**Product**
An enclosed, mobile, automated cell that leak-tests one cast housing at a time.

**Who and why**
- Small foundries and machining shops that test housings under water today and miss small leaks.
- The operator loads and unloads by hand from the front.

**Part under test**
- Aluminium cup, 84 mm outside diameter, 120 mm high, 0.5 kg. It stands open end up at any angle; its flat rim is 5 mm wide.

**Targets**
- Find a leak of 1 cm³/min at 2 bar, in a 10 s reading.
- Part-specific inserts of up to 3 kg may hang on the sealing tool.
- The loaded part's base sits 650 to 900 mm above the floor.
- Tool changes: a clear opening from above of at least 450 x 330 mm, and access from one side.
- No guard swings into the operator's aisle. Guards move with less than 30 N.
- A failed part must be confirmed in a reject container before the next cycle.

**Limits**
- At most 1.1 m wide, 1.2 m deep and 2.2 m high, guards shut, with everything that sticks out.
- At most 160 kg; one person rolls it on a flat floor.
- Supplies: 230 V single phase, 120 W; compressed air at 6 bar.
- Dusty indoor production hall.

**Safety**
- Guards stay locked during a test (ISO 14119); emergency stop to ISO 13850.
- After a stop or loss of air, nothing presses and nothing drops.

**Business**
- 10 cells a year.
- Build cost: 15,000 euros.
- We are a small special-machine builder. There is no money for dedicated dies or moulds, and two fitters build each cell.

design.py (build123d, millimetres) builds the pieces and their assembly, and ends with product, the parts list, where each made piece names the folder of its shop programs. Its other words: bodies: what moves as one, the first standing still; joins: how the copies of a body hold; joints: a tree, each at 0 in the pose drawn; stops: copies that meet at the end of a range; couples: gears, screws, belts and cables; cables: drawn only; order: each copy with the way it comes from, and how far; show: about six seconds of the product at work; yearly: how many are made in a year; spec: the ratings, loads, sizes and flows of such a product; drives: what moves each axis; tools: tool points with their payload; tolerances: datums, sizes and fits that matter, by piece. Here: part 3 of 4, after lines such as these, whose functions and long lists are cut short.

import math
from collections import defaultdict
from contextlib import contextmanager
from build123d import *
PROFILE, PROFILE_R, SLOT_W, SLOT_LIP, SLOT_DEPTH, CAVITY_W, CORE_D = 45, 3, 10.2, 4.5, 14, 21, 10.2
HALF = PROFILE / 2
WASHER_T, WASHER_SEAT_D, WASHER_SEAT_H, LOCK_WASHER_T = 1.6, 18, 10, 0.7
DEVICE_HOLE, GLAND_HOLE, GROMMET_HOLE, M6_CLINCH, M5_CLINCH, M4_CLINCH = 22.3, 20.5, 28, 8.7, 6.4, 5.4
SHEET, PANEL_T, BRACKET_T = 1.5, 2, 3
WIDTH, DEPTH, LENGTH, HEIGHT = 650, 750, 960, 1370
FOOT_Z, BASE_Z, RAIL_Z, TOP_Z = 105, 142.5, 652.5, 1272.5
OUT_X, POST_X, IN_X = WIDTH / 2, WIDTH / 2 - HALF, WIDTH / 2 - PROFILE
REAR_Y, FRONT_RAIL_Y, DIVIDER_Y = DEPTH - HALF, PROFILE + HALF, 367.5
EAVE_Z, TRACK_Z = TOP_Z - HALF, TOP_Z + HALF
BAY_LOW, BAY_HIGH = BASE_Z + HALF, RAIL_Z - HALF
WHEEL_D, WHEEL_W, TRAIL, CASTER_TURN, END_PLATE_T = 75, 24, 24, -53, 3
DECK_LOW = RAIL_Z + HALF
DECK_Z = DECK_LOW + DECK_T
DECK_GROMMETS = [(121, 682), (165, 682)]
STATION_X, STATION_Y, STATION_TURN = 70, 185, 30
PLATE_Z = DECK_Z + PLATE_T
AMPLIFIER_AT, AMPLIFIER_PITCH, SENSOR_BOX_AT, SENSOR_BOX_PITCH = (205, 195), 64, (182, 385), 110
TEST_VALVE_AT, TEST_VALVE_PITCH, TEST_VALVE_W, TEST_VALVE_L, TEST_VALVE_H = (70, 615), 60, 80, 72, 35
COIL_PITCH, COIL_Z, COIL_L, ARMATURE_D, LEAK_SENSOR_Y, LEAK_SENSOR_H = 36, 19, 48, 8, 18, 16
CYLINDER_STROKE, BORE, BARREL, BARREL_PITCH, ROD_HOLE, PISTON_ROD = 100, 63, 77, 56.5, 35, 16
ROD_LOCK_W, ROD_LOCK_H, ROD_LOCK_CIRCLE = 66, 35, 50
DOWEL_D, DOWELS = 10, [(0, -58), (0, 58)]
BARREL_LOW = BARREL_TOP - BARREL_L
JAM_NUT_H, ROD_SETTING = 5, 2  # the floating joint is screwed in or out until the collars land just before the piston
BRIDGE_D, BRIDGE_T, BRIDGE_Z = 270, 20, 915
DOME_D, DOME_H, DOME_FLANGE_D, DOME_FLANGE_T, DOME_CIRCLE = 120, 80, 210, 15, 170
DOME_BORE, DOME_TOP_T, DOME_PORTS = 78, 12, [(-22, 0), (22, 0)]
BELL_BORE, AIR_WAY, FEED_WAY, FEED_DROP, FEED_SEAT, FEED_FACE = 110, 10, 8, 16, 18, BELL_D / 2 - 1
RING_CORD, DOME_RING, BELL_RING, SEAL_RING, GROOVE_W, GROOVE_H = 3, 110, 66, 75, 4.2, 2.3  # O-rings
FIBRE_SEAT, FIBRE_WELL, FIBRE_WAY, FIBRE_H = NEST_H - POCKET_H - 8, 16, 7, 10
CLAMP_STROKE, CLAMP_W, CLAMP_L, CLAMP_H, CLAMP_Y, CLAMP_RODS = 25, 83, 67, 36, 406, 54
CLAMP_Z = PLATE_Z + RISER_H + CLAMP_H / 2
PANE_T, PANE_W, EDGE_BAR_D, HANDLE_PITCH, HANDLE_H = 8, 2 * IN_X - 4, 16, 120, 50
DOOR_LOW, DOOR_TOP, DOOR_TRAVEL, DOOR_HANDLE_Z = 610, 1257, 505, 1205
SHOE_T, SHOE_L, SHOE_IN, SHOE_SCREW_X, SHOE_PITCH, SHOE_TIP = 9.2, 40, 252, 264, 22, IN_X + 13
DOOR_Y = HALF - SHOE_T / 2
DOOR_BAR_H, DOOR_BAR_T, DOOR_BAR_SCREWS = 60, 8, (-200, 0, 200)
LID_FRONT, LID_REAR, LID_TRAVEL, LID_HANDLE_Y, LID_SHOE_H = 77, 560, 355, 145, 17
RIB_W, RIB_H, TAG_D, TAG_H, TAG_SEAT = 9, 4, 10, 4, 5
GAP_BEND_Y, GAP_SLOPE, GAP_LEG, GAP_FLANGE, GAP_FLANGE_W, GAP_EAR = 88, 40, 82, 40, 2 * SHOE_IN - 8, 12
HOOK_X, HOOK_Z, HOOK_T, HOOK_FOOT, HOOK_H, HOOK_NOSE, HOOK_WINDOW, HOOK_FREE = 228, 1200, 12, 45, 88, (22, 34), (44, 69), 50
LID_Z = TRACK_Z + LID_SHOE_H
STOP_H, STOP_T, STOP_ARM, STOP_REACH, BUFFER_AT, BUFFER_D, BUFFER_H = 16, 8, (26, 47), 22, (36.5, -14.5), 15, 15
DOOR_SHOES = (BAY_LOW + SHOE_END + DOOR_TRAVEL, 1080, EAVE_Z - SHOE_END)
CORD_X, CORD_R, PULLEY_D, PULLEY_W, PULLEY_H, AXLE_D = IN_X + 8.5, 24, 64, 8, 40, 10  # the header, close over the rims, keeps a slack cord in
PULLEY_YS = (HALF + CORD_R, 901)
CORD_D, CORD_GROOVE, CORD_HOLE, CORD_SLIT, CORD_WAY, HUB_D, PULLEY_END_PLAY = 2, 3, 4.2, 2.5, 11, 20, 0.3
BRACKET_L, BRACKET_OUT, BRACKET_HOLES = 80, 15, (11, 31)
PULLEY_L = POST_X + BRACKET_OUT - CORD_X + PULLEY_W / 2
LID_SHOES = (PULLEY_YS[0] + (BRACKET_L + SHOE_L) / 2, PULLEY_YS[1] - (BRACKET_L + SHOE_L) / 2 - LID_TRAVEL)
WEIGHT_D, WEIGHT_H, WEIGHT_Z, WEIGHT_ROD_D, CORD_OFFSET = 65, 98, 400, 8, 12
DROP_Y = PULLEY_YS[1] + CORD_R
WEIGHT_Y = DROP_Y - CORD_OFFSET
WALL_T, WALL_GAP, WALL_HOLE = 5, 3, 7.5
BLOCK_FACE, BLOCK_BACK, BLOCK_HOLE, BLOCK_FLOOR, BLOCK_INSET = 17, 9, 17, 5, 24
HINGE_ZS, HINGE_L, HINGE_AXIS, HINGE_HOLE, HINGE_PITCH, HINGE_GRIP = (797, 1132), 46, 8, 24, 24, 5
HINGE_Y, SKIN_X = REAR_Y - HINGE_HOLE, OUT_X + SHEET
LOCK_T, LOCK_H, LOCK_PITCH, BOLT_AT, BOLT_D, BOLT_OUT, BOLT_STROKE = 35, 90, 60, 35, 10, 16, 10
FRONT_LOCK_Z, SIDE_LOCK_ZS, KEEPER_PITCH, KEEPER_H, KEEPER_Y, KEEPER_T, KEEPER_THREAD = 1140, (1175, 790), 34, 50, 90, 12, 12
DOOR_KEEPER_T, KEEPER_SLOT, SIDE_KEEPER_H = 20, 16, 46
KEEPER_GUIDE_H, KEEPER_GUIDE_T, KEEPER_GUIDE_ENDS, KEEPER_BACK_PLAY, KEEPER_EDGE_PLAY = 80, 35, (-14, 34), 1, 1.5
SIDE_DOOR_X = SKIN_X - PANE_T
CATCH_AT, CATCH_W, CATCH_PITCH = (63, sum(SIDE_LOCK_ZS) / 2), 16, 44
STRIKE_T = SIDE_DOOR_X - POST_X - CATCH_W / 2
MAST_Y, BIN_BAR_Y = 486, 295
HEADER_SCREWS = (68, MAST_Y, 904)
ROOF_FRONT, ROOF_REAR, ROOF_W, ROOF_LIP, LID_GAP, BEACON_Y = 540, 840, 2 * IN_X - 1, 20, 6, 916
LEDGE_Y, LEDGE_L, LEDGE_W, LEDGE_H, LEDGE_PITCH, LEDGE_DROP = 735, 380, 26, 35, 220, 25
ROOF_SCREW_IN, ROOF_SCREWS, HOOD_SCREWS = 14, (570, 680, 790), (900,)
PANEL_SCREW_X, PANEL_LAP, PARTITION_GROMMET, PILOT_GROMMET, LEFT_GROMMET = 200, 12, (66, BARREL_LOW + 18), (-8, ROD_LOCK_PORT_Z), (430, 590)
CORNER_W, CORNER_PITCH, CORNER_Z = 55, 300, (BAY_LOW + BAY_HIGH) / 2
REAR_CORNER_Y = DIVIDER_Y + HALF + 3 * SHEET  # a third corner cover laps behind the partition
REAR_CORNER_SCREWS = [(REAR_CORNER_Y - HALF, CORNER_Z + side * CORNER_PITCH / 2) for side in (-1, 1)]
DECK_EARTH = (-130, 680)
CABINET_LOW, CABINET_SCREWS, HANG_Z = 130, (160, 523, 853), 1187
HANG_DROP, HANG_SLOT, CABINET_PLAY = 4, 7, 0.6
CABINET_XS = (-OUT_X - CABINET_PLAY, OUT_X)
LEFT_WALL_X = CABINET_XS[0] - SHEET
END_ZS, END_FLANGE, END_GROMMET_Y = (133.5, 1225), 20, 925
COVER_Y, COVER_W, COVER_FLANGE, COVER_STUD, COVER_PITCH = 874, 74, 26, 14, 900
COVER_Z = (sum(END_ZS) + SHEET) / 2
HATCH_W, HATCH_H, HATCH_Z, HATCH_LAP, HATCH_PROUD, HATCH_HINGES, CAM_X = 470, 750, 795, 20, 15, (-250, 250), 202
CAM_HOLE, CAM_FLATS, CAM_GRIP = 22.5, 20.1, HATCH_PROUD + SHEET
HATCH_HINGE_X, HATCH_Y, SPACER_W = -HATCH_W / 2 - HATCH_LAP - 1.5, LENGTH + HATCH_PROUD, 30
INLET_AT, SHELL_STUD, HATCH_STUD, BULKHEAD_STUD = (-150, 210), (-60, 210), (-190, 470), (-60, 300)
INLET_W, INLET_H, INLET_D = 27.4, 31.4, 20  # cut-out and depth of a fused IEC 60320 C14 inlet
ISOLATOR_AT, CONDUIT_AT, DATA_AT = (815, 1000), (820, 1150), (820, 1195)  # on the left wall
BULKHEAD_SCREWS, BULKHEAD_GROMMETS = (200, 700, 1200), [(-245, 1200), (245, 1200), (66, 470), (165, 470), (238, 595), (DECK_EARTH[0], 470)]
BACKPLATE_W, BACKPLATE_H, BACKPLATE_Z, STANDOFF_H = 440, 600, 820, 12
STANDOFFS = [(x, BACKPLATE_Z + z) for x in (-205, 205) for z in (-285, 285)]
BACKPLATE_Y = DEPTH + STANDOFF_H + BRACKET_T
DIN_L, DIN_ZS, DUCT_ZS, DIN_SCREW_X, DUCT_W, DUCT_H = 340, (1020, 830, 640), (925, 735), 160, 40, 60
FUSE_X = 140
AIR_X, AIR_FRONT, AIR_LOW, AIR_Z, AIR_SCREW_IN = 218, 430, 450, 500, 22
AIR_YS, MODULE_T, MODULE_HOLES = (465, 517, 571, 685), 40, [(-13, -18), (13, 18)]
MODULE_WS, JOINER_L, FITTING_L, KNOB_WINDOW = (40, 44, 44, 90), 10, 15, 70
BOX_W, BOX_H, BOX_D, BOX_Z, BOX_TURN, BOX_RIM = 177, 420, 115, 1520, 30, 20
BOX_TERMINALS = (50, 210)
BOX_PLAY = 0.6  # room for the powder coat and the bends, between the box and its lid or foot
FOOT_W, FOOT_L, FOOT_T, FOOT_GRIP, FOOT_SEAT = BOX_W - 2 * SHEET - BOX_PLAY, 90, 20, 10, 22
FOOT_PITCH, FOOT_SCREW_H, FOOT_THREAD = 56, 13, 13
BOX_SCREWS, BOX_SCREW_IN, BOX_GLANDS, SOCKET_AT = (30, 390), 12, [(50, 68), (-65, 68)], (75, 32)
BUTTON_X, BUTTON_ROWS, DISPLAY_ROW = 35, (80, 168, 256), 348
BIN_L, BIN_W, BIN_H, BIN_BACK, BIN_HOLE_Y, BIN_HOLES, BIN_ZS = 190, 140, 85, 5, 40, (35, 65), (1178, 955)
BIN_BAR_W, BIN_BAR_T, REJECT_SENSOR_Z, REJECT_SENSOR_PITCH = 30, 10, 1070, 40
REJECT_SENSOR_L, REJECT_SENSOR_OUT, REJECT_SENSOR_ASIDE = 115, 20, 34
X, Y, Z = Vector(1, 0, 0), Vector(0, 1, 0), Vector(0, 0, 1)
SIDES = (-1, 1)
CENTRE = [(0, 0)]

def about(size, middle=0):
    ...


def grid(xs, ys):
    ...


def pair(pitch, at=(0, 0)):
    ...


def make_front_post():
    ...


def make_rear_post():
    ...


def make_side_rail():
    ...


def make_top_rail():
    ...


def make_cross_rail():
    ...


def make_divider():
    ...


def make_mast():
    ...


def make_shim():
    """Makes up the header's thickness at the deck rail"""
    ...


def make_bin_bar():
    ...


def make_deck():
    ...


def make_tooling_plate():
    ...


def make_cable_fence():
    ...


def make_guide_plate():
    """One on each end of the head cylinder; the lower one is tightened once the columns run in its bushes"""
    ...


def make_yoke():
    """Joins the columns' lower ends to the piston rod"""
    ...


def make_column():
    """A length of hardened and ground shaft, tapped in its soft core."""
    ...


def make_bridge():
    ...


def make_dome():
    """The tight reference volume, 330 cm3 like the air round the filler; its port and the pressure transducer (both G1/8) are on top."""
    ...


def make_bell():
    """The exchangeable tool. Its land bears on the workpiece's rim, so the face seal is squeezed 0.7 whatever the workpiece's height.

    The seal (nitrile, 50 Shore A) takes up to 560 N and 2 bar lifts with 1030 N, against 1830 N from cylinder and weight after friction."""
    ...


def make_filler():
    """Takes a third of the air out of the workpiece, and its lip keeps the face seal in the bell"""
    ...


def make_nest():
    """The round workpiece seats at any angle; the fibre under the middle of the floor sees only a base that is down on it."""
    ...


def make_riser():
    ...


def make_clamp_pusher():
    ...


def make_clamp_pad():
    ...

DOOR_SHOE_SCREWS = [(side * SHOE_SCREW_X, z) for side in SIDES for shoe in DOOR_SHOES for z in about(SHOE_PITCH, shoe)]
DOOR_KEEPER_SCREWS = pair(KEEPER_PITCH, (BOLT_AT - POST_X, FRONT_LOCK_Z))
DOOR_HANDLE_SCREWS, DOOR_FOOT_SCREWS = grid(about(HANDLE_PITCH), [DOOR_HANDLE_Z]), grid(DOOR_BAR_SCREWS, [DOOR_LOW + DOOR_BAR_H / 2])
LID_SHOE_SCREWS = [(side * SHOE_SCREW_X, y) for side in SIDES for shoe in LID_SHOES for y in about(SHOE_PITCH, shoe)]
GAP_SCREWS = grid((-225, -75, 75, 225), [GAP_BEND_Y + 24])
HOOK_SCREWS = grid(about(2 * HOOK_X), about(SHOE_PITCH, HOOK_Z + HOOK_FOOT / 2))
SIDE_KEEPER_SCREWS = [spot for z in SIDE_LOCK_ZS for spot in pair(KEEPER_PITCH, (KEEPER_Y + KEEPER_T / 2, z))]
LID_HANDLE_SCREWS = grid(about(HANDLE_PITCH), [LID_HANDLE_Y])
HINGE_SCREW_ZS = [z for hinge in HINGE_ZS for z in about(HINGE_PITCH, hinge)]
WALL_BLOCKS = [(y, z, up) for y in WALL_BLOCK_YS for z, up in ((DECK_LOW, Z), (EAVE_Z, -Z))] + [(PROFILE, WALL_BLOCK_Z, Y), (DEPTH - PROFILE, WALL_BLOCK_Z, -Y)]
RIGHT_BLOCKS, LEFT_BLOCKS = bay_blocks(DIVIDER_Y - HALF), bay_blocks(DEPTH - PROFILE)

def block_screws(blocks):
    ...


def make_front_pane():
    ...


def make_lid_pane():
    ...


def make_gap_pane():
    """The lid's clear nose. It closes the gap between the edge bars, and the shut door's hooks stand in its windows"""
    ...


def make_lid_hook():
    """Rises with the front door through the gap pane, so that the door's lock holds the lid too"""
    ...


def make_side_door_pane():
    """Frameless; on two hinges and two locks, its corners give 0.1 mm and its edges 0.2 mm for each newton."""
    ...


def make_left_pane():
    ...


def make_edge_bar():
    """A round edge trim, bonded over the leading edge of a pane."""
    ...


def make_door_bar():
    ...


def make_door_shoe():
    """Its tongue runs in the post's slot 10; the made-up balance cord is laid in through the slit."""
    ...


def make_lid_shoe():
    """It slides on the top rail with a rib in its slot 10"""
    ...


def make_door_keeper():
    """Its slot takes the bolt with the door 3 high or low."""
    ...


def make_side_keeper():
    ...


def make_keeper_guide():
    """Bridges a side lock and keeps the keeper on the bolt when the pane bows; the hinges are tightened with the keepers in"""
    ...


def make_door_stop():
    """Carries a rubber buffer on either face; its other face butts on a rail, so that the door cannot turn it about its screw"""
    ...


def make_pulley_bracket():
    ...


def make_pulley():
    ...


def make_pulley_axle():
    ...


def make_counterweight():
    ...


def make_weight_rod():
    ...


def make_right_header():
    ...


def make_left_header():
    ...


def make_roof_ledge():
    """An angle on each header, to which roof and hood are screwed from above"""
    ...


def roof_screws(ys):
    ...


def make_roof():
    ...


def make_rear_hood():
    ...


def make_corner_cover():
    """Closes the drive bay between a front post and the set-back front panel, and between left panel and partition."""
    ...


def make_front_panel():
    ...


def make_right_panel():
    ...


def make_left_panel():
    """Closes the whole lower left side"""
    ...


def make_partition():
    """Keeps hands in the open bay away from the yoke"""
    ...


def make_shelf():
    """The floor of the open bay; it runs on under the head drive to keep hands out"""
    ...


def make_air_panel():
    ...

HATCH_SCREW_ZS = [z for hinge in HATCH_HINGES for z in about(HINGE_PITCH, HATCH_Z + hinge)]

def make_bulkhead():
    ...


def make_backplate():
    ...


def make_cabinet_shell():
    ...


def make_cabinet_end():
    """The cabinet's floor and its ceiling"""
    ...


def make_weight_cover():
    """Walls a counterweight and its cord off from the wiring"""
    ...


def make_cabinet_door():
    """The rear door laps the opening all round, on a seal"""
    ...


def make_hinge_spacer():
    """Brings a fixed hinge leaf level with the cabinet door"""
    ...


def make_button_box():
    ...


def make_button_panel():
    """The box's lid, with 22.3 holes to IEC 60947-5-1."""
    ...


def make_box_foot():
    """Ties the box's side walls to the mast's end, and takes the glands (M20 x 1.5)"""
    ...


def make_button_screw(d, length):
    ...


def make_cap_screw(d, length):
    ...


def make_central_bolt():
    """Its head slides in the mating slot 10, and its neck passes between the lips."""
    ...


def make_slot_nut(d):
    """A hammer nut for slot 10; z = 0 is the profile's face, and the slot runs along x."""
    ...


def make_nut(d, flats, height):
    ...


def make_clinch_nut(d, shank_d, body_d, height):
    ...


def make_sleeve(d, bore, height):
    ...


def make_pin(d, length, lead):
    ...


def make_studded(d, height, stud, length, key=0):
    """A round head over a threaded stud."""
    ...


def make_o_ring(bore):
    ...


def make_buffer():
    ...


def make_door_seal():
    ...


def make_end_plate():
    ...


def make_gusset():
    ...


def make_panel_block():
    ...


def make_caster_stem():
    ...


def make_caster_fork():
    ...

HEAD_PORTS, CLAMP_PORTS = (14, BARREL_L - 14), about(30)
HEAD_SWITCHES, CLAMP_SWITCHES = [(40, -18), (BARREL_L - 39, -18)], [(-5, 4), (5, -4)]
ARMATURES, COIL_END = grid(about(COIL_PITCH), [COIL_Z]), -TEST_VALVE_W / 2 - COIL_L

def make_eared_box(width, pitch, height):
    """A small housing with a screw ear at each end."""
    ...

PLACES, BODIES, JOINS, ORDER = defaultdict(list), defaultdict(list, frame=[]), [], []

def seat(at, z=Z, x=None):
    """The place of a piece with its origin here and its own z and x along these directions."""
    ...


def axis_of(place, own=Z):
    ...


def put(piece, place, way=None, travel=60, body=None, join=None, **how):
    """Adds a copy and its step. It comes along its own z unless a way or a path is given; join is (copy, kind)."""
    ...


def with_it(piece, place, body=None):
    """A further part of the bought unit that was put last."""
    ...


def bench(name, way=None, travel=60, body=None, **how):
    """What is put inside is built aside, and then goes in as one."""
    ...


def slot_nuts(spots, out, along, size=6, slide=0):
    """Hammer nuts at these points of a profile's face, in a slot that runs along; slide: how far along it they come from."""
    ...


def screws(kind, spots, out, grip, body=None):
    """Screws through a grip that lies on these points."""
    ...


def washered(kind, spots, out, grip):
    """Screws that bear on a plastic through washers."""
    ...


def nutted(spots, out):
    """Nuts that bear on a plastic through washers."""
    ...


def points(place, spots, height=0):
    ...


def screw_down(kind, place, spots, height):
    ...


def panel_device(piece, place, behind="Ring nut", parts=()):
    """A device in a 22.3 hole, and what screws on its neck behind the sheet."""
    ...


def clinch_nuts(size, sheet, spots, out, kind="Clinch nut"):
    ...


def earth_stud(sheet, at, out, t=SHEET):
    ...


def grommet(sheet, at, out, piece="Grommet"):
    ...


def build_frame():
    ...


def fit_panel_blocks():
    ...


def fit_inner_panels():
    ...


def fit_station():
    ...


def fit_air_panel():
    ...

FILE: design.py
def fit_switchgear():
    spots, back = [(x, DEPTH, z) for x, z in grid(about(2 * POST_X), BULKHEAD_SCREWS)], DEPTH + SHEET
    slot_nuts(spots, Y, Z)
    with bench("bulkhead", Y, 200):
        bulkhead = put("Bulkhead", seat((0, back, 0), -Y))
        for x, z in STANDOFFS:
            put("Standoff", seat((x, DEPTH, z), Y), -Y, 20, join=(bulkhead, "press"))
        earth_stud(bulkhead, (BULKHEAD_STUD[0], DEPTH, BULKHEAD_STUD[1]), Y)
        for x, z in BULKHEAD_GROMMETS:
            grommet(bulkhead, (x, back, z), Y)
    screws("Button screw M6x12", spots, Y, SHEET)
    with bench("switchgear", Y, 200):
        plate = put("Backplate", seat((0, BACKPLATE_Y, 0), -Y))
        clinch_nuts(4, plate, [(x, BACKPLATE_Y - BRACKET_T, z) for x, z in grid(about(2 * DIN_SCREW_X), DIN_ZS + DUCT_ZS)], -Y)
        for z, devices in zip(DIN_ZS, RAIL_DEVICES):
            rail = put("DIN rail", seat((0, BACKPLATE_Y, z), Y))
            for device, x in devices:
                put(device, seat((x, BACKPLATE_Y, z), Y), X, 420, join=(rail, "clamp"))  # by its own spring clip
            screw_down("Button screw M4x8", seat((0, BACKPLATE_Y, z), Y), grid(about(2 * DIN_SCREW_X), [0]), 1)
        for z in DUCT_ZS:
            place = seat((0, BACKPLATE_Y, z), Y)
            duct = put("Wire duct", place)
            screw_down("Button screw M4x8", place, grid(about(2 * DIN_SCREW_X), [0]), 2)
            put("Duct cover", place, join=(duct, "clamp"))
    screws("Button screw M6x12", [(x, BACKPLATE_Y, z) for x, z in STANDOFFS], Y, 0)


def door_stops(rail_face, toward):
    z = rail_face + toward.Z * STOP_H / 2
    for side in SIDES:
        at = (side * POST_X, PROFILE, z)
        place = seat(at, -side * Z, -side * X)
        slot_nuts([at], Y, Z, slide=40 * toward.Z)
        with bench(f"door stop {len(PLACES['Door stop']) + 1}", path=[[0, 40, 0], [-side * 60, 0, 0]]):
            put("Door stop", place)
            put("Stop buffer", seat(points(place, [BUFFER_AT])[0] + toward * STOP_H / 2, toward), travel=15)
        screws("Button screw M6x20", [at], Y, STOP_T)


def fit_front_door():
    face = seat((0, DOOR_Y, 0), -Y)
    with bench("front door", Z, 700, "front door"):
        pane = put("Front pane", face)
        put("Edge bar", seat((0, DOOR_Y - PANE_T / 2, DOOR_TOP), X, Z), Z, join=(pane, "glue"))
        for side, z in grid(SIDES, DOOR_SHOES):
            put("Door shoe", seat((side * SHOE_SCREW_X, HALF, z), Y, side * X))
            if z == DOOR_SHOES[-1]:
                put("Cord nipple", Pos(side * CORD_X, HALF, z - SHOE_L / 2), -Z, 20)
        put("Door keeper", seat((BOLT_AT - POST_X, DOOR_Y, FRONT_LOCK_Z), Y))
        put("Coded actuator", seat((BOLT_AT - POST_X, DOOR_Y + DOOR_KEEPER_T, FRONT_LOCK_Z - KEEPER_PITCH / 2), Y), travel=15)
        for side in SIDES:
            put("Lid hook", seat((side * HOOK_X, DOOR_Y, HOOK_Z), X), Y)
        washered("Button screw M6x25", points(face, DOOR_SHOE_SCREWS), -Y, PANE_T)
        washered("Button screw M6x20", points(face, DOOR_KEEPER_SCREWS + HOOK_SCREWS), -Y, PANE_T)
        put("Door bar", face * Pos(0, DOOR_LOW + DOOR_BAR_H / 2, PANE_T))
        put("Handle", face * Pos(0, DOOR_HANDLE_Z, PANE_T))
        washered("Button screw M6x16", points(face, DOOR_FOOT_SCREWS), Y, 0)
        washered("Button screw M6x20", points(face, DOOR_HANDLE_SCREWS), Y, 0)
    door_stops(EAVE_Z, -Z)
    for side, z, body in LOCKS:
        place = seat((side * POST_X, PROFILE + LOCK_T * (side < 0), z), side * Y, -side * X)
        spots = [(side * POST_X, PROFILE, height) for height in about(LOCK_PITCH, z)]
        slot_nuts(spots, Y, Z)
        put("Guard lock", place, Y)
        with_it("Lock bolt", place * Pos(BOLT_AT, 0), body)
        if side > 0:
            put("Keeper guide", seat((POST_X, PROFILE + LOCK_T + KEEPER_GUIDE_T, z), -Y, Z), Y)
            screws("Cap screw M6x80", spots, Y, LOCK_T + KEEPER_GUIDE_T)
        else:
            screws("Button screw M6x45", spots, Y, LOCK_T)
    catch = seat((POST_X, PROFILE, CATCH_AT[1]), Y)
    slot_nuts(points(catch, pair(CATCH_PITCH)), Y, Z)
    put("Magnetic catch", catch)
    screw_down("Button screw M6x16", catch, pair(CATCH_PITCH), 4)


def fit_pulleys_and_lid():
    for number, (side, y) in enumerate(PULLEYS, 1):
        spots = [(side * POST_X, y + math.copysign(offset, DIVIDER_Y - y), TRACK_Z) for offset in BRACKET_HOLES]
        slot_nuts(spots, Z, Y)
        put("Pulley bracket", seat((side * POST_X, y, TRACK_Z), Z, side * X))
        screws("Button screw M6x12", spots, Z, BRACKET_T)
        place = seat((side * (CORD_X - PULLEY_W / 2), y, TRACK_Z + PULLEY_H), side * X)
        with bench(f"pulley {number}", Z):
            put("Pulley axle", place)
            put("Pulley", place, body=f"pulley {number}")
        screw_down("Button screw M6x12", place, CENTRE, PULLEY_L + BRACKET_T)
    switch = seat((-IN_X, LID_SHOES[1], TOP_Z), X, -Z)
    slot_nuts(points(switch, pair(AMPLIFIER_PITCH)), X, Y)
    put("Lid switch", switch)
    screw_down("Button screw M6x16", switch, pair(AMPLIFIER_PITCH), 4)
    with bench("lid", Z, 80, "lid"):
        pane = put("Lid pane", Pos(0, 0, LID_Z))
        put("Edge bar", seat((0, LID_FRONT, LID_Z + PANE_T / 2), X, -Y), -Y, join=(pane, "glue"))
        for side, y in grid(SIDES, LID_SHOES):
            place = seat((side * SHOE_SCREW_X, y, TRACK_Z), Z, side * X)
            put("Lid shoe", place, -Z)
            if (side, y) == (-1, LID_SHOES[1]):
                put("Coded actuator", seat(place.position + Z * TAG_SEAT, -Z), travel=20)
        put("Gap pane", Pos(0, GAP_BEND_Y, LID_Z), -Z)
        washered("Button screw M6x25", points(Pos(), LID_SHOE_SCREWS + GAP_SCREWS, LID_Z), Z, PANE_T)
        nutted(points(Pos(), GAP_SCREWS, LID_Z - WALL_T), -Z)
        put("Handle", Pos(0, LID_HANDLE_Y, LID_Z + PANE_T))
        washered("Button screw M6x20", points(Pos(), LID_HANDLE_SCREWS, LID_Z), -Z, 0)


def fit_side_panels():
    face = POST_X + BLOCK_FACE
    put("Right panel", seat((face, 0, 0), X))
    screws("Button screw M6x12", [(face, y, z) for y, z in block_screws(RIGHT_BLOCKS)], X, PANEL_T)
    with bench("left panel", -X, CORNER_W + 20):
        panel = put("Left panel", seat((-face - PANEL_T, 0, 0), X))
        grommet(panel, (-face - PANEL_T, *LEFT_GROMMET), -X, "Panel grommet")
        put("Corner cover", seat((-face, REAR_CORNER_Y, CORNER_Z), -Y), X)
        for y, z in REAR_CORNER_SCREWS:
            screws("Button screw M6x12", [(-face, y, z)], -X, PANEL_T)
            put("Nut M6", seat((SHEET - face, y, z), X), travel=15)
    screws("Button screw M6x12", [(-face, y, z) for y, z in block_screws(LEFT_BLOCKS)], -X, PANEL_T)
    put("Left pane", seat((-face - WALL_T, 0, 0), X), -X)
    washered("Button screw M6x16", [(-face, y, z) for y, z in block_screws(WALL_BLOCKS)], -X, WALL_T)


def build_cabinet():
    shell = put("Cabinet shell", seat((0, LENGTH, 0), -Y))
    for z, way in zip(END_ZS, (-Z, Z)):
        put("Cabinet end", Pos(0, 0, z), way, join=(shell, "weld"))  # spot welds through the flanges
    clinch_nuts(6, shell, [(HATCH_HINGE_X - HINGE_HOLE, LENGTH - SHEET, z) for z in HATCH_SCREW_ZS], -Y)
    earth_stud(shell, (SHELL_STUD[0], LENGTH, SHELL_STUD[1]), -Y)
    for number, z in enumerate(END_ZS, 1):
        grommet(f"Cabinet end-{number}", (0, END_GROMMET_Y, z + SHEET), Z)
    put("Mains inlet", seat((INLET_AT[0], LENGTH, INLET_AT[1]), Y), join=(shell, "snap"))
    for side, wall, body in zip(SIDES, CABINET_XS, WEIGHTS):
        x, inward = side * CORD_X, -side * X
        studs = [Vector(wall, COVER_Y - COVER_STUD, z) for z in about(COVER_PITCH, COVER_Z)]
        for at in studs:
            put("Cover stud", seat(at - inward * SHEET, inward), -inward, 20, join=(shell, "press"))
        with bench(body, -Y, 260):
            put("Weight rod", Pos(x, WEIGHT_Y, END_ZS[0] + SHEET))
            put("Counterweight", Pos(x, WEIGHT_Y, WEIGHT_Z), -Z, WEIGHT_Z, body)
            put("Cord terminal", Pos(x, DROP_Y, WEIGHT_Z + WEIGHT_H), travel=15, body=body)  # the nipple end is led out through the ceiling
        screws("Button screw M4x8", [(x, WEIGHT_Y, END_ZS[0])], -Z, 0)
        screws("Button screw M4x8", [(x, WEIGHT_Y, END_ZS[1])], Z, SHEET)
        put("Weight cover", seat((wall, COVER_Y, COVER_Z), Y, inward), path=[inward * 70, -Y * 260])
        for at in studs:
            put("Nut M6", seat(at + inward * SHEET, inward), travel=15)
    panel_device("Isolator knob", seat((LEFT_WALL_X, *ISOLATOR_AT), -X, -Y), "Isolator switch")
    for at in (CONDUIT_AT, DATA_AT):
        put("Conduit gland", seat((LEFT_WALL_X, *at), -X))
        put("Gland nut", seat((CABINET_XS[0], *at), X), travel=20)
    hinges, lock = [seat((HATCH_HINGE_X, HATCH_Y, HATCH_Z + z), Y, -X) for z in HATCH_HINGES], seat((CAM_X, HATCH_Y, HATCH_Z), Y)
    spots = [(HATCH_HINGE_X + HINGE_HOLE, HATCH_Y - PANEL_T, z) for z in HATCH_SCREW_ZS]
    for place in hinges:
        put("Hinge spacer", place * Pos(HINGE_HOLE, 0, -HATCH_PROUD))
    with bench("cabinet door", Y, 60, "cabinet door"):
        door = put("Cabinet door", seat((0, HATCH_Y, 0), -Y))
        clinch_nuts(6, door, spots, -Y)
        earth_stud(door, (HATCH_STUD[0], HATCH_Y, HATCH_STUD[1]), -Y, PANEL_T)
        put("Door seal", seat((0, HATCH_Y - PANEL_T, HATCH_Z), -Y), join=(door, "glue"))
        for place in hinges:
            put("Moving hinge leaf", place)
            with_it("Fixed hinge leaf", place, "frame")
        screws("Button screw M6x12", spots, Y, PANEL_T + HINGE_GRIP)
        put("Cam lock body", lock)
        with_it("Cam lock insert", lock, "cam lock")
        put("Ring nut", lock * seat((0, 0, -PANEL_T), -Z))
    for place in hinges:
        screw_down("Button screw M6x30", place, pair(HINGE_PITCH, (HINGE_HOLE, 0)), HINGE_GRIP)
    put("Cam lock tongue", lock, -Y, body="cam lock")
    screws("Button screw M6x12", [lock.position], -Y, CAM_GRIP + 3, "cam lock")


def fit_cabinet():
    for side, wall in zip(SIDES, CABINET_XS):
        slot_nuts([(side * OUT_X, REAR_Y, z) for z in (*CABINET_SCREWS, HANG_Z)], side * X, Z)
        screws("Button screw M6x12", [(wall, REAR_Y, HANG_Z)], side * X, SHEET)  # started, and tightened with the others
    slot_nuts([(OUT_X, REAR_Y, z) for z in HINGE_SCREW_ZS], X, Z)
    with bench("cabinet", path=[Z * HANG_DROP, Y * 280]):
        build_cabinet()
    for side, wall in zip(SIDES, CABINET_XS):
        screws("Button screw M6x12", [(wall, REAR_Y, z) for z in CABINET_SCREWS], side * X, SHEET)

def fit_side_door():
    inside = seat((SIDE_DOOR_X, 0, 0), X)
    spots = points(inside, grid([HINGE_Y - HINGE_HOLE], HINGE_SCREW_ZS))
    with bench("side door", X, 120, "side door", aside={bolt: -Y * BOLT_STROKE for bolt in ("Lock bolt-2", "Lock bolt-3")}):
        put("Side door pane", inside)
        for z in HINGE_ZS:
            put("Moving hinge leaf", seat((SKIN_X, HINGE_Y, z), X))
            with_it("Fixed hinge leaf", seat((SKIN_X, HINGE_Y, z), X), "frame")
        screws("Button screw M6x25", spots, X, PANE_T + HINGE_GRIP)
        nutted(spots, -X)
        for z in SIDE_LOCK_ZS:
            put("Side keeper", seat((SIDE_DOOR_X, KEEPER_Y, z), Y, -X), -X)
            put("Coded actuator", seat((POST_X - BOLT_AT, KEEPER_Y, z - KEEPER_PITCH / 2), -Y), travel=15)
        put("Catch strike", seat((SIDE_DOOR_X, *CATCH_AT), -X))
        washered("Button screw M6x20", points(inside, SIDE_KEEPER_SCREWS), X, PANE_T)
        washered("Button screw M6x16", points(inside, [CATCH_AT]), X, PANE_T)
    screws("Button screw M6x16", [(OUT_X, REAR_Y, z) for z in HINGE_SCREW_ZS], X, SHEET + HINGE_GRIP)


def fit_headers_and_roof():
    for side, piece, ys in ((1, "Right header", HEADER_SCREWS), (-1, "Left header", HEADER_SCREWS + (BIN_BAR_Y,))):
        slot_nuts([(side * OUT_X, y, TOP_Z) for y in ys], side * X, Y)
        spots = [Vector(side * IN_X, y, HEIGHT - LEDGE_DROP) for y in about(LEDGE_PITCH, LEDGE_Y)]
        with bench(piece.lower(), Z, 130):
            cover = put(piece, Pos(side * OUT_X, 0, HEIGHT))
            clinch_nuts(6, cover, [at + side * X * SHEET for at in spots], side * X, "Hard clinch nut")
            with bench(f"ledge of the {piece.lower()}", -side * X):
                ledge = put("Roof ledge", seat((side * IN_X, LEDGE_Y, HEIGHT - SHEET), Z, side * X))
                clinch_nuts(6, ledge, [(side * (IN_X - ROOF_SCREW_IN), y, HEIGHT - 2 * SHEET) for y in ROOF_SCREWS + HOOD_SCREWS], -Z)
            screws("Button screw M6x12", spots, -side * X, SHEET)
        screws("Button screw M6x12", [(side * OUT_X, y, TOP_Z) for y in ys if side > 0 or y not in (MAST_Y, BIN_BAR_Y)], side * X, SHEET)
    top = Pos(0, 0, HEIGHT)
    with bench("hood", Z, 130):
        put("Rear hood", top)
        panel_device("Beacon foot", Pos(0, BEACON_Y, HEIGHT), parts=[(f"Beacon {part}", Pos(), None) for part in ("stem", "socket", "lamp")])
    put("Roof", top)
    screw_down("Button screw M6x12", top, roof_screws(ROOF_SCREWS + HOOD_SCREWS), 0)


def fit_mast_and_bins():
    for y in (MAST_Y, BIN_BAR_Y):
        slot_nuts([(-OUT_X, y, RAIL_Z)], -X, Y)
        put("Shim", seat((-OUT_X, y, RAIL_Z), -X))
    put("Mast", Pos(MAST_X, MAST_Y, BAY_HIGH), -X)
    screws("Cap screw M6x45", [(MAST_X, MAST_Y, z) for z in (RAIL_Z, TOP_Z)], -X, HALF - SLOT_DEPTH)
    put("Bin bar", seat((-SKIN_X - BIN_BAR_T, BIN_BAR_Y, RAIL_Z), X), -X)
    screws("Button screw M6x20", [(-SKIN_X, BIN_BAR_Y, z) for z in (RAIL_Z, TOP_Z)], -X, BIN_BAR_T)
    upper = seat((-SKIN_X - BIN_BAR_T, BIN_BAR_Y - BIN_HOLE_Y, BIN_ZS[0]), Z, -X)
    put("Reject bin", upper, -X)
    washered("Button screw M6x16", [(upper.position.X, BIN_BAR_Y, BIN_ZS[0] + z) for z in BIN_HOLES], -X, BIN_BACK)
    spots = [(MAST_X - HALF, MAST_Y, BIN_ZS[1] + z) for z in BIN_HOLES]
    slot_nuts(spots, -X, Z)
    put("Reject bin", seat((MAST_X - HALF, MAST_Y + BIN_HOLE_Y, BIN_ZS[1]), Z, -X), -X)
    washered("Button screw M6x16", spots, -X, BIN_BACK)
    sensor = seat((-SKIN_X - BIN_BAR_T, BIN_BAR_Y, REJECT_SENSOR_Z), -X, -Y)
    put("Reject sensor", sensor)
    screw_down("Button screw M6x12", sensor, pair(REJECT_SENSOR_PITCH), BIN_BACK)


def fit_button_box():
    right, front = axis_of(BOX, X), BOX * Pos(0, 0, BOX_D)
    foot = seat((MAST_X, MAST_Y, BOX_Z + SHEET), Z, right)
    walls = {side: points(BOX, grid([side * (BOX_W / 2 - SHEET)], BOX_SCREWS), BOX_D - BOX_SCREW_IN) for side in SIDES}
    with bench("button box", Z):
        box = put("Button box", BOX)
        for side in SIDES:
            clinch_nuts(4, box, walls[side], -side * right)
        put("Box foot", foot, axis_of(BOX), 130)
        for side in SIDES:
            screws("Button screw M6x12", points(foot, pair(FOOT_PITCH, (side * FOOT_W / 2, 0)), FOOT_SCREW_H), side * right, SHEET + BOX_PLAY / 2)
        for x, z in BOX_GLANDS:
            put("Conduit gland", BOX * seat((x, 0, z), -Y))
        put("Box terminals", BOX * Pos(*BOX_TERMINALS, SHEET), travel=130)
        for at in points(BOX, pair(SENSOR_BOX_PITCH, BOX_TERMINALS), SHEET + 4):
            screws("Button screw M6x12", [at], -axis_of(BOX), SHEET + 4)
            put("Nut M6", seat(at, axis_of(BOX), Z), travel=130)
        panel_device("Service socket", BOX * seat((BOX_W / 2, *SOCKET_AT), X))
    put("Central bolt", foot * Pos(0, 0, FOOT_GRIP), travel=45)
    with bench("button panel", axis_of(BOX), 80):
        put("Button panel", front)
        for row in BUTTON_ROWS[1:]:
            panel_device("Green button", front * Pos(-BUTTON_X, row), "Contact block")
            panel_device("Red button", front * Pos(BUTTON_X, row), "Contact block")
        panel_device("Reset button", front * Pos(BUTTON_X, BUTTON_ROWS[0]), "Contact block")
        panel_device("Emergency stop base", STOP_BUTTON, "Stop contact block", [("Emergency stop button", Pos(), "stop button")])
        keys = [("Display key", Pos(x, y), None) for x, y in grid((-27, 27), (-12, -32))]
        panel_device("Display", front * Pos(0, DISPLAY_ROW), parts=[("Display screen", Pos(), None), ("Display cursor pad", Pos(0, -22), None), *keys])
    for side in SIDES:
        screws("Button screw M4x8", walls[side], side * right, 2 * SHEET + BOX_PLAY / 2)


STATION = Pos(STATION_X, STATION_Y) * Rot(0, 0, STATION_TURN)
FEED_ELBOW = STATION * seat((0, FEED_FACE, BRIDGE_Z - FEED_DROP), Y)
LOCKS = ((-1, FRONT_LOCK_Z, "front bolt"), (1, SIDE_LOCK_ZS[0], "side bolt"), (1, SIDE_LOCK_ZS[1], "lower side bolt"))
CASTERS = [Pos(side * POST_X, y, FOOT_Z) * Rot(0, 0, CASTER_TURN) for side, y in grid(SIDES, (HALF, REAR_Y))]
WHEEL = seat((TRAIL, 0, WHEEL_D / 2 - FOOT_Z), Y)
PULLEYS, WEIGHTS = grid(SIDES, PULLEY_YS), ("left weight", "right weight")
EARTH_POINTS = [Vector(*DECK_EARTH, DECK_LOW), Vector(DECK_EARTH[0], REAR_Y, BAY_HIGH)]
MAST_X = -SKIN_X - HALF
BOX = Pos(MAST_X, MAST_Y, BOX_Z) * Rot(0, 0, BOX_TURN) * seat((0, BOX_D / 2, 0), -Y)
STOP_BUTTON = BOX * Pos(-BUTTON_X, BUTTON_ROWS[0], BOX_D)
RAIL_DEVICES = ([("Circuit breaker", -120), ("Power supply", -60), ("Safety relay", 30)], [("PLC", -20), ("Network switch", 100)],
                grid(["Terminal strip"], (-96, -32, 32, 96)) + [("Fuse terminal", FUSE_X)])

build_frame()
fit_panel_blocks()
fit_inner_panels()
fit_station()
fit_air_panel()
fit_switchgear()
fit_cabinet()
fit_front_door()
fit_pulleys_and_lid()
fit_side_panels()
fit_side_door()
fit_headers_and_roof()
fit_mast_and_bins()
fit_button_box()


# ---------------------------------------------------------------- cords, tubes and wires
# Fixed runs are tied to the profiles every 200 mm; ties, lugs and the valves' branch fittings are left out

CABLES = []
TUBE, LEAD, LIVE, NEUTRAL, EARTH, PLUS = "#2f8fd8 plastic", "#8b8e8e plastic", "brown plastic", "blue plastic", "#8fbf26 plastic", "red plastic"
TERMINAL_LOW, TERMINAL_TOP = about(50, DIN_ZS[2])
FILL_MOUTH = points(STATION, DOME_PORTS, BRIDGE_Z + BRIDGE_T + DOME_H + 12)[1] + Y * 20
FEED_MOUTH = (FEED_ELBOW * Pos(20, 0, 12)).position


def laid(d, corners, body="frame"):
    """Points and headings along straight runs through these corners, with bends of four diameters' radius where there is room."""
    corners = [Vector(corner) for corner in corners]
    runs = [b - a for a, b in zip(corners, corners[1:])]
    through = [[body, corners[0], runs[0].normalized()]]
    for k, (before, after) in enumerate(zip(runs, runs[1:]), 1):
        room = min(before.length * (0.95 if k == 1 else 0.49), after.length * (0.95 if k == len(runs) - 1 else 0.49))
        lead = min(4 * d * math.tan(math.radians(before.get_angle(after)) / 2), room)
        through += [[body, corners[k] + run.normalized() * way * lead, run.normalized()] for run, way in ((before, -1), (after, 1))]
    return through + [[body, corners[-1], runs[-1].normalized()]]


def cable(d, finish, *corners, first=(), last=()):
    """first and last are stretches on moving bodies."""
    CABLES.append({"d": d, "finish": finish, "through": [*first, *laid(d, corners), *last]})


def to_terminal(x, z, y, lane, terminal):
    """From a bulkhead grommet along a lane under the terminal strip, and up into one way of it."""
    return [(x, y, z), *([(x, y, lane)] if lane != z else []), (terminal, y, lane), (terminal, y, TERMINAL_LOW)]


def hang_cords():
    spokes = [(y, Y.rotate(Axis.X, first - wrap)) for y, first in zip(PULLEY_YS, (180, 90)) for wrap in (0, 45, 90)]
    for side, weight in zip(SIDES, WEIGHTS):
        x = side * CORD_X
        CABLES.append({"d": CORD_D, "finish": "stainless steel", "through": [
            ["front door", (x, HALF, DOOR_SHOES[-1] - SHOE_L / 2 + 10), Z],
            *[["frame", Vector(x, y, TRACK_Z + PULLEY_H) + spoke * CORD_R, spoke.cross(X)] for y, spoke in spokes],
            [weight, (x, DROP_Y, WEIGHT_Z + WEIGHT_H + 20), -Z]]})


def lay_tubes():
    x, under = AIR_X + MODULE_T / 2, AIR_Z - 25
    cable(8, TUBE, (x, AIR_YS[2] + MODULE_WS[2] / 2 + FITTING_L, AIR_Z), (x, AIR_YS[3] - MODULE_WS[3] / 2 - FITTING_L, AIR_Z))
    (hole_x, hole_z), (deck_x, deck_y) = PARTITION_GROMMET, DECK_GROMMETS[0]
    lower, upper = (points(STATION, grid((20, 45), [BARREL / 2 + 12]), BARREL_LOW + z) for z in HEAD_PORTS)
    meet = 305
    for start, y, z in ((lower, 650, hole_z - 4), (upper + [(hole_x, meet, upper[1].Z)], 662, hole_z + 4)):
        cable(6, TUBE, *start, (hole_x, meet, z), (hole_x, y, z), (hole_x, y, 430), (x, y, 430), (x, y, under))
    pilot_x, pilot_z = PILOT_GROMMET
    cable(6, TUBE, *points(STATION, grid((20, 60), [ROD_LOCK_W / 2 + 12]), pilot_z), (pilot_x, 330, pilot_z), (pilot_x, 702, pilot_z),
          (pilot_x, 702, 410), (x, 702, 410), (x, 702, under))
    out = STATION_X + CLAMP_W / 2 + 12
    for port, y, z in zip(CLAMP_PORTS, about(12, deck_y), (735, 748)):
        cable(6, TUBE, (out, CLAMP_Y + port, CLAMP_Z - 20), (out, CLAMP_Y + port, z), (out, y, z), (out, y, 430), (x, y, 430), (x, y, under))
    (front, rear), z = about(TEST_VALVE_L, TEST_VALVE_AT[1]), DECK_Z + 28
    test_x, reference_x = about(30, TEST_VALVE_AT[0])
    cable(6, TUBE, (x, 715, under), (x, 715, 395), (deck_x - 6, deck_y, 395), (deck_x - 6, deck_y, z), (TEST_VALVE_AT[0] + 25, rear, z))
    cable(6, TUBE, (reference_x, 530, 900), (reference_x, 530, z), (reference_x, front, z),
          first=[["head", FILL_MOUTH, Y], ["head", FILL_MOUTH + Y * 200, Y]])
    cable(6, TUBE, (test_x, 530, 900), (test_x, 530, z), (test_x, front, z),
          first=[["head", FEED_MOUTH, axis_of(FEED_ELBOW, X)], ["head", (test_x, 340, FEED_MOUTH.Z), Y], ["head", (test_x, 470, 975), Y]])


def lay_station_leads():
    (box_x, box_y), (hole_x, hole_y), (amplifier_x, amplifier_y) = SENSOR_BOX_AT, DECK_GROMMETS[1], AMPLIFIER_AT
    top, low, fibre = PLATE_Z + 22, PLATE_Z + 13, PLATE_Z + FIBRE_H
    plug = points(STATION, DOME_PORTS, BRIDGE_Z + BRIDGE_T + DOME_H + 58)[0] + Y * 6
    cable(4, LEAD, (box_x, box_y + 38, top + 50), (box_x, box_y + 38, top), first=[["head", plug, Y], ["head", plug + Vector(70, 250, -40), (Y - Z * 2).normalized()]])
    for (x, y), reach, socket in zip(CLAMP_SWITCHES, (-20, 20), (-5, 20)):
        at = Vector(STATION_X + x, CLAMP_Y + y + reach, CLAMP_Z + CLAMP_H / 2 + 6)
        cable(3, LEAD, at, at + Z * 14, (box_x, box_y + socket, at.Z + 14), (box_x, box_y + socket, top))
    cable(3, "#d5d2c0 plastic", (STATION_X, STATION_Y, PLATE_Z + FIBRE_SEAT - 14), (STATION_X, STATION_Y, fibre), (amplifier_x - 12, STATION_Y, fibre))
    cable(4, "#d5d2c0 plastic", (amplifier_x, amplifier_y + 24, low), (amplifier_x, 260, low), (box_x - 10, 295, low), (box_x - 10, box_y - 47, low))
    way_z = BULKHEAD_GROMMETS[3][1]
    cable(5, LEAD, (box_x - 10, box_y + 47, low), (hole_x, hole_y - 4, low), (hole_x, hole_y - 4, way_z - 4), *to_terminal(hole_x, way_z - 4, 785, way_z - 4, 75))
    (valve_x, valve_y), z, cap = TEST_VALVE_AT, DECK_Z + 20, DECK_Z + TEST_VALVE_H + LEAK_SENSOR_H / 2
    end, (fill, isolate) = valve_x + COIL_END, about(COIL_PITCH, valve_y + 11)
    starts = ([(end, fill, z), (end - 30, fill, z), (end - 30, 730, z)], [(end, isolate, z), (end - 20, isolate, z), (end - 20, 724, z)],
              [(valve_x, valve_y + LEAK_SENSOR_Y + 15, cap), (valve_x, 718, cap)])
    for start, step in zip(starts, (5, 0, -5)):
        x, (_, y, height) = hole_x + step, start[-1]
        cable(4, LEAD, *start, (x, y, height), (x, hole_y + 5, height), (x, hole_y + 5, way_z + 5), *to_terminal(x, way_z + 5, 785 + step, way_z + 5, 87 - step))
    way_x, way_z = BULKHEAD_GROMMETS[2]
    for (z, across), reach, x, terminal in zip(HEAD_SWITCHES, (-15, 15), about(13, way_x), (10, 20)):
        start = points(STATION, grid([across], (BARREL / 2 + 6, BARREL / 2 + 48)), BARREL_LOW + z + reach)
        cable(3, LEAD, *start, (start[1].X, 300, start[1].Z), (x, 345, PARTITION_GROMMET[1]), (x, 715, PARTITION_GROMMET[1]), (x, 715, way_z),
              *to_terminal(x, way_z, 775 + terminal / 2, way_z, terminal))
    sensor = Vector(-SKIN_X - BIN_BAR_T - REJECT_SENSOR_OUT, BIN_BAR_Y - REJECT_SENSOR_ASIDE, REJECT_SENSOR_Z - REJECT_SENSOR_L / 2)
    y, z = LEFT_GROMMET
    cable(3, LEAD, sensor, sensor - Z * 25, (-339, BIN_BAR_Y + 10, 940), (-339, BIN_BAR_Y + 10, z), (-339, y, z), (-260, y, z), (-260, 725, way_z - 6),
          (way_x, 725, way_z - 6), *to_terminal(way_x, way_z - 6, 790, way_z - 6, -10))
    way_x, way_z = BULKHEAD_GROMMETS[4]
    for d, y, x, lane, terminal in ((5, AIR_YS[2], way_x + 5, 535, 95), (5, AIR_YS[3], way_x - 5, 548, 105)):
        cable(d, "black rubber", (x, y, AIR_Z + 73), (x, y, way_z), *to_terminal(x, way_z, 785, lane, terminal))


def lay_guard_leads():
    (left, z), (right, _) = BULKHEAD_GROMMETS[:2]
    run, lock = EAVE_Z - 8, POST_X - BOLT_AT - 14
    cable(5, LEAD, (-lock - 15, PROFILE + LOCK_T, FRONT_LOCK_Z + 30), (-lock - 15, 115, FRONT_LOCK_Z + 30), (-IN_X + 5, 115, run), (-IN_X + 5, 640, run),
          (left - 4, 695, z), *to_terminal(left - 4, z, 785, 545, -105))
    cable(4, LEAD, (-IN_X + 14, LID_SHOES[1], TOP_Z - 18), (-IN_X + 14, LID_SHOES[1], run - 6), (-IN_X + 14, 640, run - 6), (left + 4, 695, z),
          *to_terminal(left + 4, z, 785, 560, -115))
    upper, lower = SIDE_LOCK_ZS
    cable(5, LEAD, (IN_X + 5, 72, lower + LOCK_H / 2), (IN_X + 5, 72, upper - LOCK_H / 2))
    cable(5, LEAD, (lock + 10, PROFILE + LOCK_T, upper + 36), (lock + 10, 130, upper + 36), (IN_X - 5, 180, run), (IN_X - 5, 640, run),
          (right, 695, z), *to_terminal(right, z, 795, 565, 115))
    cable(4, LEAD, (0, BEACON_Y, HEIGHT - 14), (0, BEACON_Y, HEIGHT - 20), (0, END_GROMMET_Y, HEIGHT - 40),
          (0, END_GROMMET_Y, 1190), *to_terminal(190, 1190, 795, 580, 123))


def lay_button_leads():
    def boxed(*corners):
        return [(BOX * Pos(corner)).position for corner in corners]

    (x, z), (block_x, block_y), back = BOX_GLANDS[0], BOX_TERMINALS, BOX_D - SHEET - 44
    cable(11, "black rubber", *boxed((x, block_y - 47, 18), (x, 125, 18), (x, 50, z), (x, -75, z)), (-345, 630, 1385), (-410, 740, 1300),
          (-410, *CONDUIT_AT), (-225, *CONDUIT_AT), (-225, 790, 505), (-90, 790, 505), (-90, 790, TERMINAL_LOW))
    for k, (column, row) in enumerate(grid(about(2 * BUTTON_X), BUTTON_ROWS)):
        way, height = (block_x + math.copysign(12, column), block_y + 30 * (k % 3 - 1) * (-1 if column > 0 and k % 3 == 2 else 1)), 47 + k
        cable(4, LEAD, *boxed((column, row, back), (column, row, height), (*way, height), (*way, 30)))
    cable(5, LEAD, *boxed((4, DISPLAY_ROW, BOX_D - 14), (4, DISPLAY_ROW, 18), (block_x, 300, 18), (block_x, block_y + 47, 18)))
    (x, z), (wall_y, wall_z) = BOX_GLANDS[1], DATA_AT
    starts = ([(-4, DISPLAY_ROW, BOX_D - 14), (-4, DISPLAY_ROW, z)], [(BOX_W / 2 - 14, *SOCKET_AT), (20, *SOCKET_AT), (-20, 130, 40)])
    for start, step, port in zip(starts, about(5.4), (80, 120)):  # patch leads of display and service socket
        run = boxed(*start, (x + step, start[-1][1], z), (x + step, -120, z))
        cable(5, "black rubber", *run, (-392 + step, 560, 1390), (-385 + step, wall_y + step, 1290), (-385 + step, wall_y + step, wall_z),
              (port, wall_y + step, wall_z), (port, BACKPLATE_Y + 45, DIN_ZS[1] + 50))


def wire_cabinet():
    def via_duct(d, finish, depth, start, end, duct=DUCT_ZS[0]):
        y = BACKPLATE_Y + depth
        cable(d, finish, (start[0], y, start[1]), *([(start[0], y, duct), (end[0], y, duct)] if start[0] != end[0] else []), (end[0], y, end[1]))

    (x, inlet), isolator, pole = INLET_AT, about(56, ISOLATOR_AT[1]), ISOLATOR_AT[0] + 16
    breaker, supply, relay, (plc_low, plc_top) = about(86, DIN_ZS[0]), DIN_ZS[0] - 55, DIN_ZS[0] - 50, about(100, DIN_ZS[1])
    for finish, step in ((LIVE, -3), (NEUTRAL, 3)):
        y = pole + step
        cable(3, finish, (x - step, LENGTH - INLET_D, inlet), (x - step, y, inlet), (-290, y, inlet), (-290, y, isolator[0]))
        cable(3, finish, (-290, y, isolator[1]), (-290, y, 1090), (-185, y, 1090), (-120, 815 + step, 1090), (-120, 815 + step, breaker[1]))
        via_duct(3, finish, 45 + step, (-120, breaker[0]), (-80, supply))
    for finish, step, way in ((PLUS, -2, FUSE_X), ("black plastic", 2, 60)):
        via_duct(2.5, finish, 45 + step, (-40, supply), (-40, plc_top))
        via_duct(2.5, finish, 36 + step, (-60, supply), (20, relay))
        via_duct(2.5, finish, 27 + step, (-60, supply), (100, plc_top))
        via_duct(2.5, finish, 18 + step, (-60, supply), (way, TERMINAL_TOP))
    via_duct(2.5, PLUS, 10, (FUSE_X, TERMINAL_LOW), (110, TERMINAL_LOW), TERMINAL_LOW - 15)  # the fused 24 V
    via_duct(5, LEAD, 51, (40, relay), (40, plc_top))
    via_duct(6, LEAD, 44, (20, relay), (60, DIN_ZS[2] + 12.5))  # both stop channels, and the safe 24 V
    via_duct(5, LEAD, 29, (40, relay), (60, TERMINAL_TOP))  # reset and feedback loop
    via_duct(5, "green plastic", 51, (40, plc_low), (100, plc_low), DUCT_ZS[1])
    for way in (-80, -20, 20):
        via_duct(6, LEAD, 25, (way, plc_low), (way, TERMINAL_TOP))
    via_duct(6, LEAD, 30, (40, plc_low), (80, TERMINAL_TOP), DUCT_ZS[1])
    shell, wall, door = Vector(SHELL_STUD[0], LENGTH - 12, SHELL_STUD[1]), Vector(BULKHEAD_STUD[0], DEPTH + 12, BULKHEAD_STUD[1]), Vector(HATCH_STUD[0] + 3, HATCH_Y - 12, HATCH_STUD[1])
    cable(3, EARTH, (x, LENGTH - INLET_D, inlet - 6), (x, 925, inlet - 6), shell - X * 30, shell - X * 3)
    cable(3, EARTH, shell - Y * 4, (shell.X, wall.Y, shell.Z), wall - Z * 3)
    cable(3, EARTH, wall + Z * 3, wall + Z * 60, (wall.X, 785, 440), (wall.X, 785, TERMINAL_LOW))
    cable(3, EARTH, shell + Z * 3, shell + Z * 40, (-100, 860, 330), last=[["cabinet door", door + (X - Y) * 35, Y], ["cabinet door", door, -X]])
    for at, z, y in zip(EARTH_POINTS, about(8, BULKHEAD_GROMMETS[5][1]), (wall.Y + 8, wall.Y + 16)):
        cable(3, EARTH, at - Z * 5, (at.X, at.Y, z), (at.X, y, z), (at.X, y, wall.Z), wall - X * 3)
    cable(3, EARTH, (-120, 785, TERMINAL_TOP), (-120, 785, DUCT_ZS[0]), (-80, 785, DUCT_ZS[0]), (-80, 785, supply))


hang_cords()
lay_tubes()
lay_station_leads()
lay_guard_leads()
lay_button_leads()
wire_cabinet()


def copies(piece, part):
    return [place * part for place in PLACES[piece]]


if __name__ == "__main__":
    assembly = Compound(children=[
        *copies("Front post", make_front_post()),  # Front post
        *copies("Rear post", make_rear_post()),  # Rear post
        *copies("Side rail", make_side_rail()),  # Side rail
        *copies("Top rail", make_top_rail()),  # Top rail
        *copies("Cross rail", make_cross_rail()),  # Cross rail
        *copies("Divider", make_divider()),  # Divider
        *copies("Mast", make_mast()),  # Mast
        *copies("Shim", make_shim()),  # Shim
        *copies("Bin bar", make_bin_bar()),  # Bin bar
        *copies("Deck", make_deck()),  # Deck
        *copies("Tooling plate", make_tooling_plate()),  # Tooling plate
        *copies("Cable fence", make_cable_fence()),  # Cable fence
        *copies("Guide plate", make_guide_plate()),  # Guide plate
        *copies("Yoke", make_yoke()),  # Yoke
        *copies("Column", make_column()),  # Column
        *copies("Bridge", make_bridge()),  # Bridge
        *copies("Dome", make_dome()),  # Dome
        *copies("Bell", make_bell()),  # Bell
        *copies("Filler", make_filler()),  # Filler
        *copies("Nest", make_nest()),  # Nest
        *copies("Riser", make_riser()),  # Riser
        *copies("Clamp pusher", make_clamp_pusher()),  # Clamp pusher
        *copies("Clamp pad", make_clamp_pad()),  # Clamp pad
        *copies("Front pane", make_front_pane()),  # Front pane
        *copies("Lid pane", make_lid_pane()),  # Lid pane
        *copies("Gap pane", make_gap_pane()),  # Gap pane
        *copies("Lid hook", make_lid_hook()),  # Lid hook
        *copies("Side door pane", make_side_door_pane()),  # Side door pane
        *copies("Left pane", make_left_pane()),  # Left pane
        *copies("Edge bar", make_edge_bar()),  # Edge bar
        *copies("Door bar", make_door_bar()),  # Door bar
        *copies("Door shoe", make_door_shoe()),  # Door shoe
        *copies("Lid shoe", make_lid_shoe()),  # Lid shoe
        *copies("Door keeper", make_door_keeper()),  # Door keeper
        *copies("Side keeper", make_side_keeper()),  # Side keeper
        *copies("Keeper guide", make_keeper_guide()),  # Keeper guide
        *copies("Door stop", make_door_stop()),  # Door stop
        *copies("Pulley bracket", make_pulley_bracket()),  # Pulley bracket
        *copies("Pulley", make_pulley()),  # Pulley
        *copies("Pulley axle", make_pulley_axle()),  # Pulley axle
        *copies("Counterweight", make_counterweight()),  # Counterweight
        *copies("Weight rod", make_weight_rod()),  # Weight rod
        *copies("Right header", make_right_header()),  # Right header
        *copies("Left header", make_left_header()),  # Left header
        *copies("Roof ledge", make_roof_ledge()),  # Roof ledge
        *copies("Roof", make_roof()),  # Roof
        *copies("Rear hood", make_rear_hood()),  # Rear hood
        *copies("Corner cover", make_corner_cover()),  # Corner cover
        *copies("Front panel", make_front_panel()),  # Front panel
        *copies("Right panel", make_right_panel()),  # Right panel
        *copies("Left panel", make_left_panel()),  # Left panel
        *copies("Partition", make_partition()),  # Partition
        *copies("Shelf", make_shelf()),  # Shelf
        *copies("Air panel", make_air_panel()),  # Air panel
        *copies("Bulkhead", make_bulkhead()),  # Bulkhead
        *copies("Backplate", make_backplate()),  # Backplate
        *copies("Cabinet shell", make_cabinet_shell()),  # Cabinet shell
        *copies("Cabinet end", make_cabinet_end()),  # Cabinet end
        *copies("Weight cover", make_weight_cover()),  # Weight cover
        *copies("Cabinet door", make_cabinet_door()),  # Cabinet door
        *copies("Hinge spacer", make_hinge_spacer()),  # Hinge spacer
        *copies("Button box", make_button_box()),  # Button box
        *copies("Button panel", make_button_panel()),  # Button panel
        *copies("Box foot", make_box_foot()),  # Box foot
        *copies("Button screw M4x8", make_button_screw(4, 8)),  # Button screw M4x8
        *copies("Button screw M6x12", make_button_screw(6, 12)),  # Button screw M6x12
        *copies("Button screw M6x16", make_button_screw(6, 16)),  # Button screw M6x16
        *copies("Button screw M6x20", make_button_screw(6, 20)),  # Button screw M6x20
        *copies("Button screw M6x25", make_button_screw(6, 25)),  # Button screw M6x25
        *copies("Button screw M6x30", make_button_screw(6, 30)),  # Button screw M6x30
        *copies("Button screw M6x45", make_button_screw(6, 45)),  # Button screw M6x45
        *copies("Cap screw M5x16", make_cap_screw(5, 16)),  # Cap screw M5x16
        *copies("Cap screw M5x45", make_cap_screw(5, 45)),  # Cap screw M5x45
        *copies("Cap screw M6x45", make_cap_screw(6, 45)),  # Cap screw M6x45
        *copies("Cap screw M6x55", make_cap_screw(6, 55)),  # Cap screw M6x55
        *copies("Cap screw M6x80", make_cap_screw(6, 80)),  # Cap screw M6x80
        *copies("Cap screw M8x16", make_cap_screw(8, 16)),  # Cap screw M8x16
        *copies("Cap screw M8x25", make_cap_screw(8, 25)),  # Cap screw M8x25
        *copies("Cap screw M10x30", make_cap_screw(10, 30)),  # Cap screw M10x30
        *copies("Nut M6", make_nut(6, 10, 5.2)),  # Nut M6
        *copies("Washer M6", make_sleeve(18, 6.4, WASHER_T)),  # Washer M6
        *copies("Washer M8", make_sleeve(16, 8.4, WASHER_T)),  # Washer M8
        *copies("Toothed washer", make_sleeve(11, 6.4, LOCK_WASHER_T)),  # Toothed washer
        *copies("Clinch nut M4", make_clinch_nut(4, M4_CLINCH, 7.9, 2)),  # Clinch nut M4
        *copies("Clinch nut M5", make_clinch_nut(5, M5_CLINCH, 8.7, 2)),  # Clinch nut M5
        *copies("Clinch nut M6", make_clinch_nut(6, M6_CLINCH, 11, 4)),  # Clinch nut M6
        *copies("Hard clinch nut M6", make_clinch_nut(6, M6_CLINCH, 11, 4)),  # Hard clinch nut M6
        *copies("Standoff", make_sleeve(M6_CLINCH, 6, STANDOFF_H)),  # Standoff
        *copies("Cover stud", make_pin(6, 12, 0.3)),  # Cover stud
        *copies("Earth stud", make_pin(6, 16, 0.3)),  # Earth stud
        *copies("Jam nut M10", make_nut(10, 16, JAM_NUT_H)),  # Jam nut M10
        *copies("Dowel 10x40", make_pin(DOWEL_D, 40, 1)),  # Dowel 10x40
        *copies("Bell O-ring", make_o_ring(BELL_RING)),  # Bell O-ring
        *copies("Dome O-ring", make_o_ring(DOME_RING)),  # Dome O-ring
        *copies("Face seal", make_o_ring(SEAL_RING)),  # Face seal
        *copies("Door seal", make_door_seal()),  # Door seal
        *copies("Coded actuator", make_studded(TAG_D, TAG_H, 6, 8, key=3)),  # Coded actuator
        *copies("Magnetic catch", make_eared_box(CATCH_W, CATCH_PITCH, 30)),  # Magnetic catch
        *copies("Catch strike", make_sleeve(20, 6, STRIKE_T)),  # Catch strike
        *copies("Stop buffer", make_studded(BUFFER_D, BUFFER_H, 4, 10)),  # Stop buffer
        *copies("Door buffer", make_buffer()),  # Door buffer
        *copies("Central bolt", make_central_bolt()),  # Central bolt
        *copies("Slot nut M6", make_slot_nut(6)),  # Slot nut M6
        *copies("Slot nut M8", make_slot_nut(8)),  # Slot nut M8
        *copies("Gusset", make_gusset()),  # Gusset
        *copies("Panel block", make_panel_block()),  # Panel block
        *copies("End plate", make_end_plate()),  # End plate
        *copies("Caster stem", make_caster_stem()),  # Caster stem
        *copies("Caster fork", make_caster_fork()),  # Caster fork
